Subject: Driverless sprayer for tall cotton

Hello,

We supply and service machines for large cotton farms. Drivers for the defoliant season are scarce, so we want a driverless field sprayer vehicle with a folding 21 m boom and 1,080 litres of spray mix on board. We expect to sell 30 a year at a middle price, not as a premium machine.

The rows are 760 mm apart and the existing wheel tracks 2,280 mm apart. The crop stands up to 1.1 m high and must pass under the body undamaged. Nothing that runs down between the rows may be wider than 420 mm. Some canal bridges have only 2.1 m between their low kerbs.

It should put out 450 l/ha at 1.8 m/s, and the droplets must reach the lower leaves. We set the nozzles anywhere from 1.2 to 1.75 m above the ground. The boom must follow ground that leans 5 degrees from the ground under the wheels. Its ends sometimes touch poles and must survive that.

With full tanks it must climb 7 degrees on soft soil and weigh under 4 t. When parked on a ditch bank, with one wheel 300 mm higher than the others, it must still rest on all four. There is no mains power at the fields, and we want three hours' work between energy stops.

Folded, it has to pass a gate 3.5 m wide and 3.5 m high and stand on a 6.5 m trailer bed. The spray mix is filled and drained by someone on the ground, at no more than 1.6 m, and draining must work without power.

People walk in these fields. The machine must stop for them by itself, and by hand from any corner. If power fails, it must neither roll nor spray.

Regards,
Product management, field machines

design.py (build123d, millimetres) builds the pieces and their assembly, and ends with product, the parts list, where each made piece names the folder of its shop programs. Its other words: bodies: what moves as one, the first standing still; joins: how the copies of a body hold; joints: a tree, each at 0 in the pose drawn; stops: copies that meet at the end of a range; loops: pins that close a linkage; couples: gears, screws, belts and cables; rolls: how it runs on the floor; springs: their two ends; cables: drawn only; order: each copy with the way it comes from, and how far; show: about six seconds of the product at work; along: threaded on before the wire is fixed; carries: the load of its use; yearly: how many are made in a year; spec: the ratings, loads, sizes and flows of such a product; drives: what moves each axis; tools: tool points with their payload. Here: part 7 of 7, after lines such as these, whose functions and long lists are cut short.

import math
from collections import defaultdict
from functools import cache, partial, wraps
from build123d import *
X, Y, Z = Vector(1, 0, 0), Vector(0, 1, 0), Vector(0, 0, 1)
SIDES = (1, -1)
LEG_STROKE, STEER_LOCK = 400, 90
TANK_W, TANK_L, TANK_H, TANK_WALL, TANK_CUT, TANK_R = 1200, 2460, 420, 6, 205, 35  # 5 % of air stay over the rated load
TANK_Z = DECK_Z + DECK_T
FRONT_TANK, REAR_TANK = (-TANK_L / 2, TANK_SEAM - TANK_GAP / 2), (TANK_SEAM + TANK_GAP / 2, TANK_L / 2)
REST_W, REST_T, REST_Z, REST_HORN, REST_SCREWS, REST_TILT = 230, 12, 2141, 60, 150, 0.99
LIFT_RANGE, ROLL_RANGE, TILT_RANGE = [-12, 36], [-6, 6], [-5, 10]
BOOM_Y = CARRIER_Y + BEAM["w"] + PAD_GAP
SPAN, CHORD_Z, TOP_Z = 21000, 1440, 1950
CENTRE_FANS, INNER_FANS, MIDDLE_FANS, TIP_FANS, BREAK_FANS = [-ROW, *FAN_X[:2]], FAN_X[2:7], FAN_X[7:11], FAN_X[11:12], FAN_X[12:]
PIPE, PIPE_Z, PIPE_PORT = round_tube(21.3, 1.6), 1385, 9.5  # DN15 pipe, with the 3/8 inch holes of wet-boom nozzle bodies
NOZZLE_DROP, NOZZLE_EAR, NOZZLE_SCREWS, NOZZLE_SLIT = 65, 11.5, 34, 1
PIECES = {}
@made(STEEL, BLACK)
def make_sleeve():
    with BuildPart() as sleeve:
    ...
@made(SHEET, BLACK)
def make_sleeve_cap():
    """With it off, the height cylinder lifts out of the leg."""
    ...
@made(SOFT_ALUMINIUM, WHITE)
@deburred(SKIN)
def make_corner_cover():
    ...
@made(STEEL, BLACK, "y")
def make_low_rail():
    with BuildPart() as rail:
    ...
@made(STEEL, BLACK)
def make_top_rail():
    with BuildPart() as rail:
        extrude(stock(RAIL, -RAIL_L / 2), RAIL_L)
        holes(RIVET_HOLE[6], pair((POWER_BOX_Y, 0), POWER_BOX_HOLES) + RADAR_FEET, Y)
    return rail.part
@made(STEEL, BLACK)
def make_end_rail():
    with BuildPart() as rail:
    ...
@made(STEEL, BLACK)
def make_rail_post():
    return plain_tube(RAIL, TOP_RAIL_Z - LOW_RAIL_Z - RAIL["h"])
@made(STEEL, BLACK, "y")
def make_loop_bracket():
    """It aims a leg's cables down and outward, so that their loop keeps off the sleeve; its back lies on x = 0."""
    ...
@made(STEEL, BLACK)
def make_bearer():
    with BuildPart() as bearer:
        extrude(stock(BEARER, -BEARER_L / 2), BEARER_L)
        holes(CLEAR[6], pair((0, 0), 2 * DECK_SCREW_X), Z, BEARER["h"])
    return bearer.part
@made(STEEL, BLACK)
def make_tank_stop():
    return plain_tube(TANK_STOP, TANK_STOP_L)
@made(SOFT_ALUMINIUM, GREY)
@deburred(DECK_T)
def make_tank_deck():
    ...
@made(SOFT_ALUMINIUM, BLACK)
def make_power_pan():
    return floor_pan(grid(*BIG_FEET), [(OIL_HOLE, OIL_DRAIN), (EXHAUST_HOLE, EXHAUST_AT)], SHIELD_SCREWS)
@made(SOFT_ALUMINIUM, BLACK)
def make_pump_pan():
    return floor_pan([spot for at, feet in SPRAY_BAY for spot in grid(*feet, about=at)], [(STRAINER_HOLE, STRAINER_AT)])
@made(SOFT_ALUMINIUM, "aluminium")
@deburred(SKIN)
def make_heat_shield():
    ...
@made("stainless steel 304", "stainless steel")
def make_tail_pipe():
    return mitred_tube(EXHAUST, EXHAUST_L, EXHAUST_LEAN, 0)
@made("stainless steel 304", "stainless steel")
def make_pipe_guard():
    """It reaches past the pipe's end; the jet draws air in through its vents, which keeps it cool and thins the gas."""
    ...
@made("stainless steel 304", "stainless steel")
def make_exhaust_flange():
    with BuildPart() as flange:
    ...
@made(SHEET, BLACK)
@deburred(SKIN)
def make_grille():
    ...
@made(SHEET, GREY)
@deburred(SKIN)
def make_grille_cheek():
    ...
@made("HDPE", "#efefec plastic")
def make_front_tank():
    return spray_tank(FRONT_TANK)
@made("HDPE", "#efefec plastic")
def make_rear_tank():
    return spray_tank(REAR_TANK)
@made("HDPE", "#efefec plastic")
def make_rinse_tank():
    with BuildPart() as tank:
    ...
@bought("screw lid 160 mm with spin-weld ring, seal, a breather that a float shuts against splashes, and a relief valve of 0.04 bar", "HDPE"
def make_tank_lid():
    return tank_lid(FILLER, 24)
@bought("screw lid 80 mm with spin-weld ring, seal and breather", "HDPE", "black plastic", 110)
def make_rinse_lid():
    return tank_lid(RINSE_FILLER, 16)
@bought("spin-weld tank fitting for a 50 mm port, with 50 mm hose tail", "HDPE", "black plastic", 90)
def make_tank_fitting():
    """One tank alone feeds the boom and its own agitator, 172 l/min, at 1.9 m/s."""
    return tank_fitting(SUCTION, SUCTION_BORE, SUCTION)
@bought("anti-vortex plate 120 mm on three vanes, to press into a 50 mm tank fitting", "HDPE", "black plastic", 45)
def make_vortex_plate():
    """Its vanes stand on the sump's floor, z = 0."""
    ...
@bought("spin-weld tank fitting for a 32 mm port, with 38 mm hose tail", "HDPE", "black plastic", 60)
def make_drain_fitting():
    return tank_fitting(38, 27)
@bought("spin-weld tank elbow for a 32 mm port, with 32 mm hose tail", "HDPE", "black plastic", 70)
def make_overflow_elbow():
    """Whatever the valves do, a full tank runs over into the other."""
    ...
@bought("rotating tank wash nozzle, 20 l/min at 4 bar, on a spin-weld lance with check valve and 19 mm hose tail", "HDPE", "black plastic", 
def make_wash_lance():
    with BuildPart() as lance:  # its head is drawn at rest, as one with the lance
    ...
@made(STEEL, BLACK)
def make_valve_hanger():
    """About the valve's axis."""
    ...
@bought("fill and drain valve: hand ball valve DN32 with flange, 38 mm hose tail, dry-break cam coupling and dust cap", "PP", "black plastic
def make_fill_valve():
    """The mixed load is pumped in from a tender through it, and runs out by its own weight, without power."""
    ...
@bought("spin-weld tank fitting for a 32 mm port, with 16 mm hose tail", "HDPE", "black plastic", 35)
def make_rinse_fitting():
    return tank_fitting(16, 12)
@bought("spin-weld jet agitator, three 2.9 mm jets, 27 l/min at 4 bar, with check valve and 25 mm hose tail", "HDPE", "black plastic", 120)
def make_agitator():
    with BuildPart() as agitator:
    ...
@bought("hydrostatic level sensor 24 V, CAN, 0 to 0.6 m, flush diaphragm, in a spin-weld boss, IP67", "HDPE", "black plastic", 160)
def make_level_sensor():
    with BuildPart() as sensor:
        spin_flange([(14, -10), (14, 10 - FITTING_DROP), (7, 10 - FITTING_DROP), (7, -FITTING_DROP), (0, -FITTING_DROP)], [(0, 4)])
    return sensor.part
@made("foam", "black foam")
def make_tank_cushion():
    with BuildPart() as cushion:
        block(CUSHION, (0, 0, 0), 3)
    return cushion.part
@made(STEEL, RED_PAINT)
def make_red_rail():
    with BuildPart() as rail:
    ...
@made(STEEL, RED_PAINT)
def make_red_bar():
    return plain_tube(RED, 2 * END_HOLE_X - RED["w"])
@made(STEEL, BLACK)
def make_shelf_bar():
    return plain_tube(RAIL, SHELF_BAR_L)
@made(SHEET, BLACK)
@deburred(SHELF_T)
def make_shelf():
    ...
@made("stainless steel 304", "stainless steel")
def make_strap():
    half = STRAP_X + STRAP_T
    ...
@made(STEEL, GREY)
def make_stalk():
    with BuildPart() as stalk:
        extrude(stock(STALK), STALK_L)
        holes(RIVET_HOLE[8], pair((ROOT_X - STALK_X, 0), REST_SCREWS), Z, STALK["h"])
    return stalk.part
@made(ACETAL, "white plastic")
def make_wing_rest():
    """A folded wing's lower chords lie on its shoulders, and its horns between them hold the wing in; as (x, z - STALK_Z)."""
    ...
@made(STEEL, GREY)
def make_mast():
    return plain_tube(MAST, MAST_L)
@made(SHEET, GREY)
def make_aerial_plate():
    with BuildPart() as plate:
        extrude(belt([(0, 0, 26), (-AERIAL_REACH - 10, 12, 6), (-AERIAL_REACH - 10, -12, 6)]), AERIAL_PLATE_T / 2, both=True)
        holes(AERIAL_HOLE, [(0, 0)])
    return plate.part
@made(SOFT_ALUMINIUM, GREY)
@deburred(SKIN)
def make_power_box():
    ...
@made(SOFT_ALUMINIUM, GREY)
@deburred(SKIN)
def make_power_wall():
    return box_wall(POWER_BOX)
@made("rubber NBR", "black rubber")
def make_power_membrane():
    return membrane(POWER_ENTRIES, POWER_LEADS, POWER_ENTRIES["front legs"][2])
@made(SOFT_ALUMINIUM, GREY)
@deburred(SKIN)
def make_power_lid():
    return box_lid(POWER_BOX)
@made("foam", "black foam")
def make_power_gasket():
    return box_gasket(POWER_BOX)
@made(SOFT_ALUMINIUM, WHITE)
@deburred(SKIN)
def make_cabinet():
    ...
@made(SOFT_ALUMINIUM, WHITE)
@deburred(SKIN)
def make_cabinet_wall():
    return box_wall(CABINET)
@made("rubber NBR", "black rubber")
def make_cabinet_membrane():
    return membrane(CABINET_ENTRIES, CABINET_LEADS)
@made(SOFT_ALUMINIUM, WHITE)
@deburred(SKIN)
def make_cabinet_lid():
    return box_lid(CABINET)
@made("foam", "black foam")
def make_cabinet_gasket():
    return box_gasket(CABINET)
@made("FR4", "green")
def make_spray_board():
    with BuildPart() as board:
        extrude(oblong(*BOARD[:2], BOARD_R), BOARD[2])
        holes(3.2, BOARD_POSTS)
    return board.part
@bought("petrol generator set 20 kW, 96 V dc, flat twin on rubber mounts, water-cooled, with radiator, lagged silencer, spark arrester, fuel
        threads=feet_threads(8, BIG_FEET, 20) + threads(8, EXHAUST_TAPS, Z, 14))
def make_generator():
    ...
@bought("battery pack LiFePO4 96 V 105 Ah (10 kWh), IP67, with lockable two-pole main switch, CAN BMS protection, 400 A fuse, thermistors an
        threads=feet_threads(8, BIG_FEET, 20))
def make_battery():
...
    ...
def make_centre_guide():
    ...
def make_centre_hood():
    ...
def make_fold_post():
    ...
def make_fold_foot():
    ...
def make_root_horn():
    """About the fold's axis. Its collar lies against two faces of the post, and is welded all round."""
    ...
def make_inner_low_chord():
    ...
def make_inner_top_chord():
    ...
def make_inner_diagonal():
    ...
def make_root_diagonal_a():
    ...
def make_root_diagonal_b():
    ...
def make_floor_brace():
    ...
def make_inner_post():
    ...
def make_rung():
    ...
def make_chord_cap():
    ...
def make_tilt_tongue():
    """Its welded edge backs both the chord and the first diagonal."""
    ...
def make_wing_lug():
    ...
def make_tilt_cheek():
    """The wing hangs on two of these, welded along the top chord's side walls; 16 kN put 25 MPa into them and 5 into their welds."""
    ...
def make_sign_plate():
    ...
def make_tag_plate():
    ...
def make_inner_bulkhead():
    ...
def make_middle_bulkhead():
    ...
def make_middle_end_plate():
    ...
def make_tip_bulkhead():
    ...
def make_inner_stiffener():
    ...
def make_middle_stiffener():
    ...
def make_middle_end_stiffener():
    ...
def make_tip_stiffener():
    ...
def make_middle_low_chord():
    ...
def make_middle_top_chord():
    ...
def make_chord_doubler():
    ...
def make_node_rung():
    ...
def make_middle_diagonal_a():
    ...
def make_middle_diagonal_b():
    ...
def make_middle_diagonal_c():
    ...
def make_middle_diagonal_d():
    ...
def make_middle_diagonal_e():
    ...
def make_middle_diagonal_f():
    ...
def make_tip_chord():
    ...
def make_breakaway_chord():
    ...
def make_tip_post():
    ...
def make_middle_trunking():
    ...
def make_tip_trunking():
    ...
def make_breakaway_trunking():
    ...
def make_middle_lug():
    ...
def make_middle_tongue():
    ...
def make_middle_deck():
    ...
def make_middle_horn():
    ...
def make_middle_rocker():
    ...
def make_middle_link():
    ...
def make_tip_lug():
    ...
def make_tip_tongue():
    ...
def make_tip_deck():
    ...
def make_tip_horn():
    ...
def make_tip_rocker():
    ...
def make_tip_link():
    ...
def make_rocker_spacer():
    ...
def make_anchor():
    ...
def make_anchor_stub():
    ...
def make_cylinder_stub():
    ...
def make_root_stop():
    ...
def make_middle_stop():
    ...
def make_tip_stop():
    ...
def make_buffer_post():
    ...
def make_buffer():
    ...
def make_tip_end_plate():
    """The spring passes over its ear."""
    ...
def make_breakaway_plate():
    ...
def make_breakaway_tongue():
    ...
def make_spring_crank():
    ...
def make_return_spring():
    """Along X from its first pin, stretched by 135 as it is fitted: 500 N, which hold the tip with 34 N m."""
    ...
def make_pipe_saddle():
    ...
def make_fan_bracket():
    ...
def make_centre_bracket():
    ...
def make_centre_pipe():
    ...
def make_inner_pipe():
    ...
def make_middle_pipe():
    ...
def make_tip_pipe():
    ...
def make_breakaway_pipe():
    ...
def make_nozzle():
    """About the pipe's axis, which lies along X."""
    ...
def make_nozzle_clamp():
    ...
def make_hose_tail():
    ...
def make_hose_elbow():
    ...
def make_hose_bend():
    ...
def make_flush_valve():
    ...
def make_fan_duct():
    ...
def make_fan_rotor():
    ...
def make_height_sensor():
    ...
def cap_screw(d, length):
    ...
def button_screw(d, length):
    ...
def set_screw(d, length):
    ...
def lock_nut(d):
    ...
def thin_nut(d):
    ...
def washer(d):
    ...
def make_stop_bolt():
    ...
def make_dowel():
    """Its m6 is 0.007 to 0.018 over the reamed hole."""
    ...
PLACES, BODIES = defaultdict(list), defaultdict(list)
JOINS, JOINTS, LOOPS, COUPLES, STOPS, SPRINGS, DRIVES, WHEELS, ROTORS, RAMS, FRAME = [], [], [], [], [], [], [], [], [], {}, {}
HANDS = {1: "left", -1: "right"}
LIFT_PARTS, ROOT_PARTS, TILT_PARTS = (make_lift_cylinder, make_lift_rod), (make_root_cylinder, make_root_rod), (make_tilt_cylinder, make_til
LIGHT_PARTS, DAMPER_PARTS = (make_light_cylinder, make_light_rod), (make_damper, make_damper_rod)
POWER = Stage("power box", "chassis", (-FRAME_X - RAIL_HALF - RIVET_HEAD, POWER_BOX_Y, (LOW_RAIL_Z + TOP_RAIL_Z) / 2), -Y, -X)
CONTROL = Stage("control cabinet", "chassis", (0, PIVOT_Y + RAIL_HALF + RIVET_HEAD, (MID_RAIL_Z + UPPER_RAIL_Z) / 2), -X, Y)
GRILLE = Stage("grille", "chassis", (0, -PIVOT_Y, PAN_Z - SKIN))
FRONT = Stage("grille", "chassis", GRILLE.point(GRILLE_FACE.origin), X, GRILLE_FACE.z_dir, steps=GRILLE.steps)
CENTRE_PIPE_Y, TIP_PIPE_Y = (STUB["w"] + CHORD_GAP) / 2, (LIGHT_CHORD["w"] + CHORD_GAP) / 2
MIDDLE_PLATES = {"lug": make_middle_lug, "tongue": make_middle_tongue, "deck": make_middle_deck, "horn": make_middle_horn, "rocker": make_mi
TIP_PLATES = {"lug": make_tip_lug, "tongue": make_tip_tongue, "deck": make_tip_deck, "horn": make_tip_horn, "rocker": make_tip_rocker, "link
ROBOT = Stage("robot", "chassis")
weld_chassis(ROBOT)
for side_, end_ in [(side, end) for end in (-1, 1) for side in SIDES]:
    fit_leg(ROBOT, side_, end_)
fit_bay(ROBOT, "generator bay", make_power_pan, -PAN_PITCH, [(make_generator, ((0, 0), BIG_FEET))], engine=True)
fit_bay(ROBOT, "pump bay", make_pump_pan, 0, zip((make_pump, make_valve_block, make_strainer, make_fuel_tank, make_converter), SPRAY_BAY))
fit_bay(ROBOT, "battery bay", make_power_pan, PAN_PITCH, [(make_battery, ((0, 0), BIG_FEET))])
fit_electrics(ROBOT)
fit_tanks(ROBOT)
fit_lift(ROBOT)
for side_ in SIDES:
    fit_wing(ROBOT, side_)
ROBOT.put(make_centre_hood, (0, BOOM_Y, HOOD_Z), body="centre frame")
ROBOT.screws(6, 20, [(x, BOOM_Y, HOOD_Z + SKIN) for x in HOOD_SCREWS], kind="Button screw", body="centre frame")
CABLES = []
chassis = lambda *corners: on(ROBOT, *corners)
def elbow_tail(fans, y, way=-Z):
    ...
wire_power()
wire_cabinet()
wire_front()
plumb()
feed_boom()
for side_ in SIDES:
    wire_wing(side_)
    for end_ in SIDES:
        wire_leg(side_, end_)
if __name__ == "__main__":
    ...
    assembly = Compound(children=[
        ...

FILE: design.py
        *[place * make_power_plug() for place in PLACES["Power plug"]],  # Power plug
        *[place * make_servo_plug() for place in PLACES["Servo plug"]],  # Servo plug
        *[place * make_signal_plug() for place in PLACES["Signal plug"]],  # Signal plug
        *[place * make_arm_cover() for place in PLACES["Arm cover"]],  # Arm cover
        *[place * make_arm_nose() for place in PLACES["Arm nose"]],  # Arm nose
        *[place * make_arm_back() for place in PLACES["Arm back"]],  # Arm back
        *[place * make_steering_neck() for place in PLACES["Steering neck"]],  # Steering neck
        *[place * make_crown_beam() for place in PLACES["Crown beam"]],  # Crown beam
        *[place * make_crown_spacer() for place in PLACES["Crown spacer"]],  # Crown spacer
        *[place * make_crown_stub() for place in PLACES["Crown stub"]],  # Crown stub
        *[place * make_crown_tie() for place in PLACES["Crown tie"]],  # Crown tie
        *[place * make_fork_gusset() for place in PLACES["Fork gusset"]],  # Fork gusset
        *[place * make_crown_plate() for place in PLACES["Crown plate"]],  # Crown plate
        *[place * make_crown_lid() for place in PLACES["Crown lid"]],  # Crown lid
        *[place * make_neck_guard() for place in PLACES["Neck guard"]],  # Neck guard
        *[place * make_crown_cap() for place in PLACES["Crown cap"]],  # Crown cap
        *[place * make_fork_leg() for place in PLACES["Fork leg"]],  # Fork leg
        *[place * make_shroud_hanger() for place in PLACES["Shroud hanger"]],  # Shroud hanger
        *[place * make_hub_plate() for place in PLACES["Hub plate"]],  # Hub plate
        *[place * make_hub_motor() for place in PLACES["Hub motor"]],  # Hub motor
        *[place * make_hub() for place in PLACES["Hub"]],  # Hub
        *[place * make_wheel_nut() for place in PLACES["Wheel nut"]],  # Wheel nut
        *[place * make_rim() for place in PLACES["Rim"]],  # Rim
        *[place * make_tyre() for place in PLACES["Tyre"]],  # Tyre
        *[place * make_left_shroud() for place in PLACES["Left shroud"]],  # Left shroud
        *[place * make_right_shroud() for place in PLACES["Right shroud"]],  # Right shroud
        *[place * make_inner_shroud() for place in PLACES["Inner shroud"]],  # Inner shroud
        *[place * make_shroud_rib() for place in PLACES["Shroud rib"]],  # Shroud rib
        *[place * make_left_nose_side() for place in PLACES["Left nose side"]],  # Left nose side
        *[place * make_right_nose_side() for place in PLACES["Right nose side"]],  # Right nose side
        *[place * make_nose_front() for place in PLACES["Nose front"]],  # Nose front
        *[place * make_hinge_pin() for place in PLACES["Hinge pin"]],  # Hinge pin
        *[place * make_link_pin() for place in PLACES["Link pin"]],  # Link pin
        *[place * make_roll_pin() for place in PLACES["Roll pin"]],  # Roll pin
        *[place * make_leg_pin() for place in PLACES["Leg pin"]],  # Leg pin
        *[place * make_tilt_pin() for place in PLACES["Tilt pin"]],  # Tilt pin
        *[place * make_cylinder_pin() for place in PLACES["Cylinder pin"]],  # Cylinder pin
        *[place * make_coupler_pin() for place in PLACES["Coupler pin"]],  # Coupler pin
        *[place * make_big_circlip() for place in PLACES["Big circlip"]],  # Big circlip
        *[place * make_small_circlip() for place in PLACES["Small circlip"]],  # Small circlip
        *[place * make_shim_pack() for place in PLACES["Shim pack"]],  # Shim pack
        *[place * make_bush() for place in PLACES["Bush"]],  # Bush
        *[place * make_small_bush() for place in PLACES["Small bush"]],  # Small bush
        *[place * make_lift_cylinder() for place in PLACES["Lift cylinder"]],  # Lift cylinder
        *[place * make_lift_rod() for place in PLACES["Lift rod"]],  # Lift rod
        *[place * make_leg_cylinder() for place in PLACES["Leg cylinder"]],  # Leg cylinder
        *[place * make_leg_rod() for place in PLACES["Leg rod"]],  # Leg rod
        *[place * make_root_cylinder() for place in PLACES["Root cylinder"]],  # Root cylinder
        *[place * make_root_rod() for place in PLACES["Root rod"]],  # Root rod
        *[place * make_tilt_cylinder() for place in PLACES["Tilt cylinder"]],  # Tilt cylinder
        *[place * make_tilt_rod() for place in PLACES["Tilt rod"]],  # Tilt rod
        *[place * make_middle_cylinder() for place in PLACES["Middle cylinder"]],  # Middle cylinder
        *[place * make_middle_rod() for place in PLACES["Middle rod"]],  # Middle rod
        *[place * make_trim_cylinder() for place in PLACES["Trim cylinder"]],  # Trim cylinder
        *[place * make_trim_rod() for place in PLACES["Trim rod"]],  # Trim rod
        *[place * make_light_cylinder() for place in PLACES["Light cylinder"]],  # Light cylinder
        *[place * make_light_rod() for place in PLACES["Light rod"]],  # Light rod
        *[place * make_damper() for place in PLACES["Damper"]],  # Damper
        *[place * make_damper_rod() for place in PLACES["Damper rod"]],  # Damper rod
        *[place * make_link_lug() for place in PLACES["Link lug"]],  # Link lug
        *[place * make_hinge_lug() for place in PLACES["Hinge lug"]],  # Hinge lug
        *[place * make_root_tongue() for place in PLACES["Root tongue"]],  # Root tongue
        *[place * make_cylinder_lug() for place in PLACES["Cylinder lug"]],  # Cylinder lug
        *[place * make_fold_lug() for place in PLACES["Fold lug"]],  # Fold lug
        *[place * make_boss() for place in PLACES["Boss"]],  # Boss
        *[place * make_link_beam() for place in PLACES["Link beam"]],  # Link beam
        *[place * make_link_tie() for place in PLACES["Link tie"]],  # Link tie
        *[place * make_link_cover() for place in PLACES["Link cover"]],  # Link cover
        *[place * make_carrier_post() for place in PLACES["Carrier post"]],  # Carrier post
        *[place * make_carrier_head() for place in PLACES["Carrier head"]],  # Carrier head
        *[place * make_carrier_tie() for place in PLACES["Carrier tie"]],  # Carrier tie
        *[place * make_carrier_stub() for place in PLACES["Carrier stub"]],  # Carrier stub
        *[place * make_keeper_stud() for place in PLACES["Keeper stud"]],  # Keeper stud
        *[place * make_keeper() for place in PLACES["Keeper"]],  # Keeper
        *[place * make_centre_head() for place in PLACES["Centre head"]],  # Centre head
        *[place * make_centre_post() for place in PLACES["Centre post"]],  # Centre post
        *[place * make_centre_sill() for place in PLACES["Centre sill"]],  # Centre sill
        *[place * make_junction_box() for place in PLACES["Junction box"]],  # Junction box
        *[place * make_centre_guide() for place in PLACES["Centre guide"]],  # Centre guide
        *[place * make_centre_hood() for place in PLACES["Centre hood"]],  # Centre hood
        *[place * make_fold_post() for place in PLACES["Fold post"]],  # Fold post
        *[place * make_fold_foot() for place in PLACES["Fold foot"]],  # Fold foot
        *[place * make_root_horn() for place in PLACES["Root horn"]],  # Root horn
        *[place * make_inner_low_chord() for place in PLACES["Inner low chord"]],  # Inner low chord
        *[place * make_inner_top_chord() for place in PLACES["Inner top chord"]],  # Inner top chord
        *[place * make_inner_diagonal() for place in PLACES["Inner diagonal"]],  # Inner diagonal
        *[place * make_root_diagonal_a() for place in PLACES["Root diagonal a"]],  # Root diagonal a
        *[place * make_root_diagonal_b() for place in PLACES["Root diagonal b"]],  # Root diagonal b
        *[place * make_floor_brace() for place in PLACES["Floor brace"]],  # Floor brace
        *[place * make_inner_post() for place in PLACES["Inner post"]],  # Inner post
        *[place * make_rung() for place in PLACES["Rung"]],  # Rung
        *[place * make_chord_cap() for place in PLACES["Chord cap"]],  # Chord cap
        *[place * make_tilt_tongue() for place in PLACES["Tilt tongue"]],  # Tilt tongue
        *[place * make_wing_lug() for place in PLACES["Wing lug"]],  # Wing lug
        *[place * make_tilt_cheek() for place in PLACES["Tilt cheek"]],  # Tilt cheek
        *[place * make_sign_plate() for place in PLACES["Sign plate"]],  # Sign plate
        *[place * make_tag_plate() for place in PLACES["Tag plate"]],  # Tag plate
        *[place * make_inner_bulkhead() for place in PLACES["Inner bulkhead"]],  # Inner bulkhead
        *[place * make_middle_bulkhead() for place in PLACES["Middle bulkhead"]],  # Middle bulkhead
        *[place * make_middle_end_plate() for place in PLACES["Middle end plate"]],  # Middle end plate
        *[place * make_tip_bulkhead() for place in PLACES["Tip bulkhead"]],  # Tip bulkhead
        *[place * make_inner_stiffener() for place in PLACES["Inner stiffener"]],  # Inner stiffener
        *[place * make_middle_stiffener() for place in PLACES["Middle stiffener"]],  # Middle stiffener
        *[place * make_middle_end_stiffener() for place in PLACES["Middle end stiffener"]],  # Middle end stiffener
        *[place * make_tip_stiffener() for place in PLACES["Tip stiffener"]],  # Tip stiffener
        *[place * make_middle_low_chord() for place in PLACES["Middle low chord"]],  # Middle low chord
        *[place * make_middle_top_chord() for place in PLACES["Middle top chord"]],  # Middle top chord
        *[place * make_chord_doubler() for place in PLACES["Chord doubler"]],  # Chord doubler
        *[place * make_node_rung() for place in PLACES["Node rung"]],  # Node rung
        *[place * make_middle_diagonal_a() for place in PLACES["Middle diagonal a"]],  # Middle diagonal a
        *[place * make_middle_diagonal_b() for place in PLACES["Middle diagonal b"]],  # Middle diagonal b
        *[place * make_middle_diagonal_c() for place in PLACES["Middle diagonal c"]],  # Middle diagonal c
        *[place * make_middle_diagonal_d() for place in PLACES["Middle diagonal d"]],  # Middle diagonal d
        *[place * make_middle_diagonal_e() for place in PLACES["Middle diagonal e"]],  # Middle diagonal e
        *[place * make_middle_diagonal_f() for place in PLACES["Middle diagonal f"]],  # Middle diagonal f
        *[place * make_tip_chord() for place in PLACES["Tip chord"]],  # Tip chord
        *[place * make_breakaway_chord() for place in PLACES["Breakaway chord"]],  # Breakaway chord
        *[place * make_tip_post() for place in PLACES["Tip post"]],  # Tip post
        *[place * make_middle_trunking() for place in PLACES["Middle trunking"]],  # Middle trunking
        *[place * make_tip_trunking() for place in PLACES["Tip trunking"]],  # Tip trunking
        *[place * make_breakaway_trunking() for place in PLACES["Breakaway trunking"]],  # Breakaway trunking
        *[place * make_middle_lug() for place in PLACES["Middle lug"]],  # Middle lug
        *[place * make_middle_tongue() for place in PLACES["Middle tongue"]],  # Middle tongue
        *[place * make_middle_deck() for place in PLACES["Middle deck"]],  # Middle deck
        *[place * make_middle_horn() for place in PLACES["Middle horn"]],  # Middle horn
        *[place * make_middle_rocker() for place in PLACES["Middle rocker"]],  # Middle rocker
        *[place * make_middle_link() for place in PLACES["Middle link"]],  # Middle link
        *[place * make_tip_lug() for place in PLACES["Tip lug"]],  # Tip lug
        *[place * make_tip_tongue() for place in PLACES["Tip tongue"]],  # Tip tongue
        *[place * make_tip_deck() for place in PLACES["Tip deck"]],  # Tip deck
        *[place * make_tip_horn() for place in PLACES["Tip horn"]],  # Tip horn
        *[place * make_tip_rocker() for place in PLACES["Tip rocker"]],  # Tip rocker
        *[place * make_tip_link() for place in PLACES["Tip link"]],  # Tip link
        *[place * make_rocker_spacer() for place in PLACES["Rocker spacer"]],  # Rocker spacer
        *[place * make_anchor() for place in PLACES["Anchor"]],  # Anchor
        *[place * make_anchor_stub() for place in PLACES["Anchor stub"]],  # Anchor stub
        *[place * make_cylinder_stub() for place in PLACES["Cylinder stub"]],  # Cylinder stub
        *[place * make_root_stop() for place in PLACES["Root stop"]],  # Root stop
        *[place * make_middle_stop() for place in PLACES["Middle stop"]],  # Middle stop
        *[place * make_tip_stop() for place in PLACES["Tip stop"]],  # Tip stop
        *[place * make_buffer_post() for place in PLACES["Buffer post"]],  # Buffer post
        *[place * make_buffer() for place in PLACES["Buffer"]],  # Buffer
        *[place * make_tip_end_plate() for place in PLACES["Tip end plate"]],  # Tip end plate
        *[place * make_breakaway_plate() for place in PLACES["Breakaway plate"]],  # Breakaway plate
        *[place * make_breakaway_tongue() for place in PLACES["Breakaway tongue"]],  # Breakaway tongue
        *[place * make_spring_crank() for place in PLACES["Spring crank"]],  # Spring crank
        *[place * make_return_spring() for place in PLACES["Return spring"]],  # Return spring
        *[place * make_pipe_saddle() for place in PLACES["Pipe saddle"]],  # Pipe saddle
        *[place * make_fan_bracket() for place in PLACES["Fan bracket"]],  # Fan bracket
        *[place * make_centre_bracket() for place in PLACES["Centre bracket"]],  # Centre bracket
        *[place * make_centre_pipe() for place in PLACES["Centre pipe"]],  # Centre pipe
        *[place * make_inner_pipe() for place in PLACES["Inner pipe"]],  # Inner pipe
        *[place * make_middle_pipe() for place in PLACES["Middle pipe"]],  # Middle pipe
        *[place * make_tip_pipe() for place in PLACES["Tip pipe"]],  # Tip pipe
        *[place * make_breakaway_pipe() for place in PLACES["Breakaway pipe"]],  # Breakaway pipe
        *[place * make_nozzle() for place in PLACES["Nozzle"]],  # Nozzle
        *[place * make_nozzle_clamp() for place in PLACES["Nozzle clamp"]],  # Nozzle clamp
        *[place * make_hose_tail() for place in PLACES["Hose tail"]],  # Hose tail
        *[place * make_hose_bend() for place in PLACES["Hose bend"]],  # Hose bend
        *[place * make_hose_elbow() for place in PLACES["Hose elbow"]],  # Hose elbow
        *[place * make_flush_valve() for place in PLACES["Flush valve"]],  # Flush valve
        *[place * make_fan_duct() for place in PLACES["Fan duct"]],  # Fan duct
        *[place * make_fan_rotor() for place in PLACES["Fan rotor"]],  # Fan rotor
        *[place * make_height_sensor() for place in PLACES["Height sensor"]],  # Height sensor
        *[place * make_stop_bolt() for place in PLACES["Stop bolt"]],  # Stop bolt
        *[place * make_dowel() for place in PLACES["Dowel"]],  # Dowel
        *[place * button_screw(6, 8) for place in PLACES["Button screw M6x8"]],  # Button screw M6x8
        *[place * button_screw(6, 12) for place in PLACES["Button screw M6x12"]],  # Button screw M6x12
        *[place * button_screw(6, 16) for place in PLACES["Button screw M6x16"]],  # Button screw M6x16
        *[place * button_screw(6, 20) for place in PLACES["Button screw M6x20"]],  # Button screw M6x20
        *[place * button_screw(6, 25) for place in PLACES["Button screw M6x25"]],  # Button screw M6x25
        *[place * cap_screw(3, 6) for place in PLACES["Cap screw M3x6"]],  # Cap screw M3x6
        *[place * cap_screw(4, 10) for place in PLACES["Cap screw M4x10"]],  # Cap screw M4x10
        *[place * cap_screw(4, 12) for place in PLACES["Cap screw M4x12"]],  # Cap screw M4x12
        *[place * cap_screw(4, 20) for place in PLACES["Cap screw M4x20"]],  # Cap screw M4x20
        *[place * cap_screw(4, 25) for place in PLACES["Cap screw M4x25"]],  # Cap screw M4x25
        *[place * cap_screw(5, 10) for place in PLACES["Cap screw M5x10"]],  # Cap screw M5x10
        *[place * cap_screw(5, 12) for place in PLACES["Cap screw M5x12"]],  # Cap screw M5x12
        *[place * cap_screw(5, 16) for place in PLACES["Cap screw M5x16"]],  # Cap screw M5x16
        *[place * cap_screw(6, 16) for place in PLACES["Cap screw M6x16"]],  # Cap screw M6x16
        *[place * cap_screw(6, 20) for place in PLACES["Cap screw M6x20"]],  # Cap screw M6x20
        *[place * cap_screw(6, 25) for place in PLACES["Cap screw M6x25"]],  # Cap screw M6x25
        *[place * cap_screw(8, 16) for place in PLACES["Cap screw M8x16"]],  # Cap screw M8x16
        *[place * cap_screw(8, 20) for place in PLACES["Cap screw M8x20"]],  # Cap screw M8x20
        *[place * cap_screw(8, 25) for place in PLACES["Cap screw M8x25"]],  # Cap screw M8x25
        *[place * cap_screw(8, 35) for place in PLACES["Cap screw M8x35"]],  # Cap screw M8x35
        *[place * cap_screw(8, 45) for place in PLACES["Cap screw M8x45"]],  # Cap screw M8x45
        *[place * cap_screw(8, 150) for place in PLACES["Cap screw M8x150"]],  # Cap screw M8x150
        *[place * cap_screw(10, 30) for place in PLACES["Cap screw M10x30"]],  # Cap screw M10x30
        *[place * cap_screw(10, 35) for place in PLACES["Cap screw M10x35"]],  # Cap screw M10x35
        *[place * cap_screw(10, 40) for place in PLACES["Cap screw M10x40"]],  # Cap screw M10x40
        *[place * cap_screw(10, 80) for place in PLACES["Cap screw M10x80"]],  # Cap screw M10x80
        *[place * cap_screw(12, 35) for place in PLACES["Cap screw M12x35"]],  # Cap screw M12x35
        *[place * lock_nut(6) for place in PLACES["Lock nut M6"]],  # Lock nut M6
        *[place * set_screw(5, 8) for place in PLACES["Set screw M5x8"]],  # Set screw M5x8
        *[place * thin_nut(10) for place in PLACES["Thin nut M10"]],  # Thin nut M10
        *[place * thin_nut(16) for place in PLACES["Thin nut M16"]],  # Thin nut M16
        *[place * thin_nut(20) for place in PLACES["Thin nut M20"]],  # Thin nut M20
        *[place * washer(12) for place in PLACES["Washer M12"]],  # Washer M12
    ])

both = lambda joint, value: {f"{side} {joint}": value for side in HANDS.values()}
legs = lambda joint, value, ends=("front", "rear"): {f"{end} {side} {joint}": value for end in ends for side in HANDS.values()}
fans = lambda turns: dict.fromkeys(ROTORS, 360 * turns)
# On the headland the wheels stay straight ahead while the arms swing in.
NARROW = {**legs("track", 40), **{f"{end} {HANDS[side]} steering": 40 * side * way for end, way in (("front", 1), ("rear", -1)) for side in SIDES}}


def boom_pose(lift=0, roll=0, tilt=0, tip=0, middle=0, root=0):
    return {"boom lift": lift, "boom roll": roll, **both("tilt", tilt), **both("tip fold", tip), **both("middle fold", middle), **both("root fold", root)}


RAISED = {"lift": LIFT_RANGE[1], "tilt": TILT_RANGE[1], "tip": 180}

product = {
    "name": "Autonomous field sprayer robot with a 21 m boom",
    "yearly": 30,
    "pieces": PIECES,
    "bodies": dict(BODIES),
    "joins": JOINS,
    "joints": JOINTS,  # the ranges of the driven joints are the controller's, and lie inside the cylinders' strokes
    "stops": STOPS,
    "springs": SPRINGS,
    "loops": LOOPS,
    "couples": COUPLES,
    "drives": DRIVES,
    "rolls": {"along": [0, -1, 0], "wheels": WHEELS},

    "tools": [{"on": copy, "at": [0, sum(span) / 2, TANK_Z + TANK_H / 2], "payload_kg": litres} for copy, span, litres in (("Front tank-1", FRONT_TANK, 610), ("Rear tank-1", REAR_TANK, 470))],
    "carries": [{"on": ["Tank deck-1"], "newtons": 10600}],
    # Supply rails
    #   96 V, 400 A: battery (105 Ah, BMS, lockable main switch) and generator (20 kW) > main fuse > two 500 A contactors in series > branch fuses,
    #     all in the power box. All four wheels at their peak, steering, fans, pump and converter come to 500 A, which the fuse bears for minutes.
    #     It floats against the frame, and the BMS watches its insulation; a core in each cable bonds the unit's case to the frame.
    #   24 V, 80 A: converter, fused between the main switch and the contactors > safety relay's terminals > autopilot, spray board and boom bus.
    #     The charger in the converter feeds the battery through the same lead.
    #   5 V, 0.5 A: the spray board's own regulator.
    # Loads, their drivers and their cables
    #   Each leg: a 25 mm harness (2 x 25 mm2 for 96 V, 130 A peak; 24 V, CAN, stop circuit) to the leg drive. From it one cable each, with motor,
    #     brake and encoder cores: wheel (25 mm, 3 x 16 mm2, 58 A and 81 A peak), swing (12 mm, 12 A), steering (10 mm, 17 A) and height with
    #     its load cell (10 mm, 16 A). The two large ones end in M40 plugs, the others in M23. Harness and height cable cross the leg's
    #     stroke and swing in a loop that is 720 mm long between its two glands.
    #   Boom lift cylinder: its own CAN drive, 10 mm (96 V 12 A). Pump: its own CAN drive, 12 mm (96 V 35 A).
    #   Fans: 20 mm (96 V, 57 A on an 80 A fuse, CAN) to the junction box, then 10 mm from speed controller to speed controller (27 A at most).
    #   Roll, root, tilt and fold actuators with their encoders, and the height sensors: 14 mm boom bus (24 V 50 A, CAN) from the safety
    #     relay's output to the junction box, then from one to the next; two of them run at a time.
    #   Solenoid valves, flowmeter and pressure sensor: spray board, 8 mm with CAN; 6 mm go on to the strainer's three valves and to each
    #     tank's level sensor. Lamps: spray board, 6 mm.
    #   Lidar (8 mm), satellite antennas and radio aerial (coaxial): autopilot. Its own 24 V and both CAN buses: 6 mm to the relay's terminals.
    #   The 12 mm control cable takes 24 V, CAN and the stop circuit from there to the power box; 6 mm go on to the BMS and the generator.
    #   The stop buttons on the grille (10 mm) and the four arms (6 mm to the leg drive; 2 NC each) and the radio stop: safety relay. It drops
    #     the contactors' coils, stops the generator, and cuts the boom bus and the valves; without current the spring brakes close.
    #   Seven radars and the lidar have safe outputs in the same circuit: one in each arm's chin (6 mm to the leg drive), one on each side
    #     (6 mm from the relay), one behind the boom (6 mm to the junction box), and the lidar by 6 mm to the grille's cable. That cable also
    #     feeds the sounder, which warns with the flashing lamps before each start and while the robot reverses, crabs or folds.
    "cables": CABLES,
    "order": ROBOT.steps,
    "show": [
        {"move": {**boom_pose(), "roll": 2500, **fans(12)}, "seconds": 1.5, "steady": True},
        {"move": {**boom_pose(roll=3), "roll": 4000, **fans(20), **legs("height", LEG_STROKE / 2)}, "seconds": 1, "steady": True},
        {"move": {**boom_pose(), "roll": 5000, **legs("height", 0), **NARROW}, "seconds": 1},
        {"move": boom_pose(**RAISED), "seconds": 1},
        {"move": boom_pose(**RAISED, middle=180), "seconds": 1.2},
        {"move": boom_pose(**RAISED, middle=180, root=90), "seconds": 1.2},
        {"move": boom_pose(**{**RAISED, "tilt": REST_TILT}, middle=180, root=90), "seconds": 0.6},
    ],
    "spec": {"size": [SPAN, None, None], "grams": 2150000, "volts": 96,
             "flows": [{"of": "water", "bar": 5, "bore": 2, "in": list(elbow_tail(CENTRE_FANS, BOOM_Y + CENTRE_PIPE_Y + 2, -Y)), "out": [x, BOOM_Y + CENTRE_PIPE_Y, PIPE_Z - NOZZLE_DROP + 2]}
                       for x in CENTRE_FANS]},
}
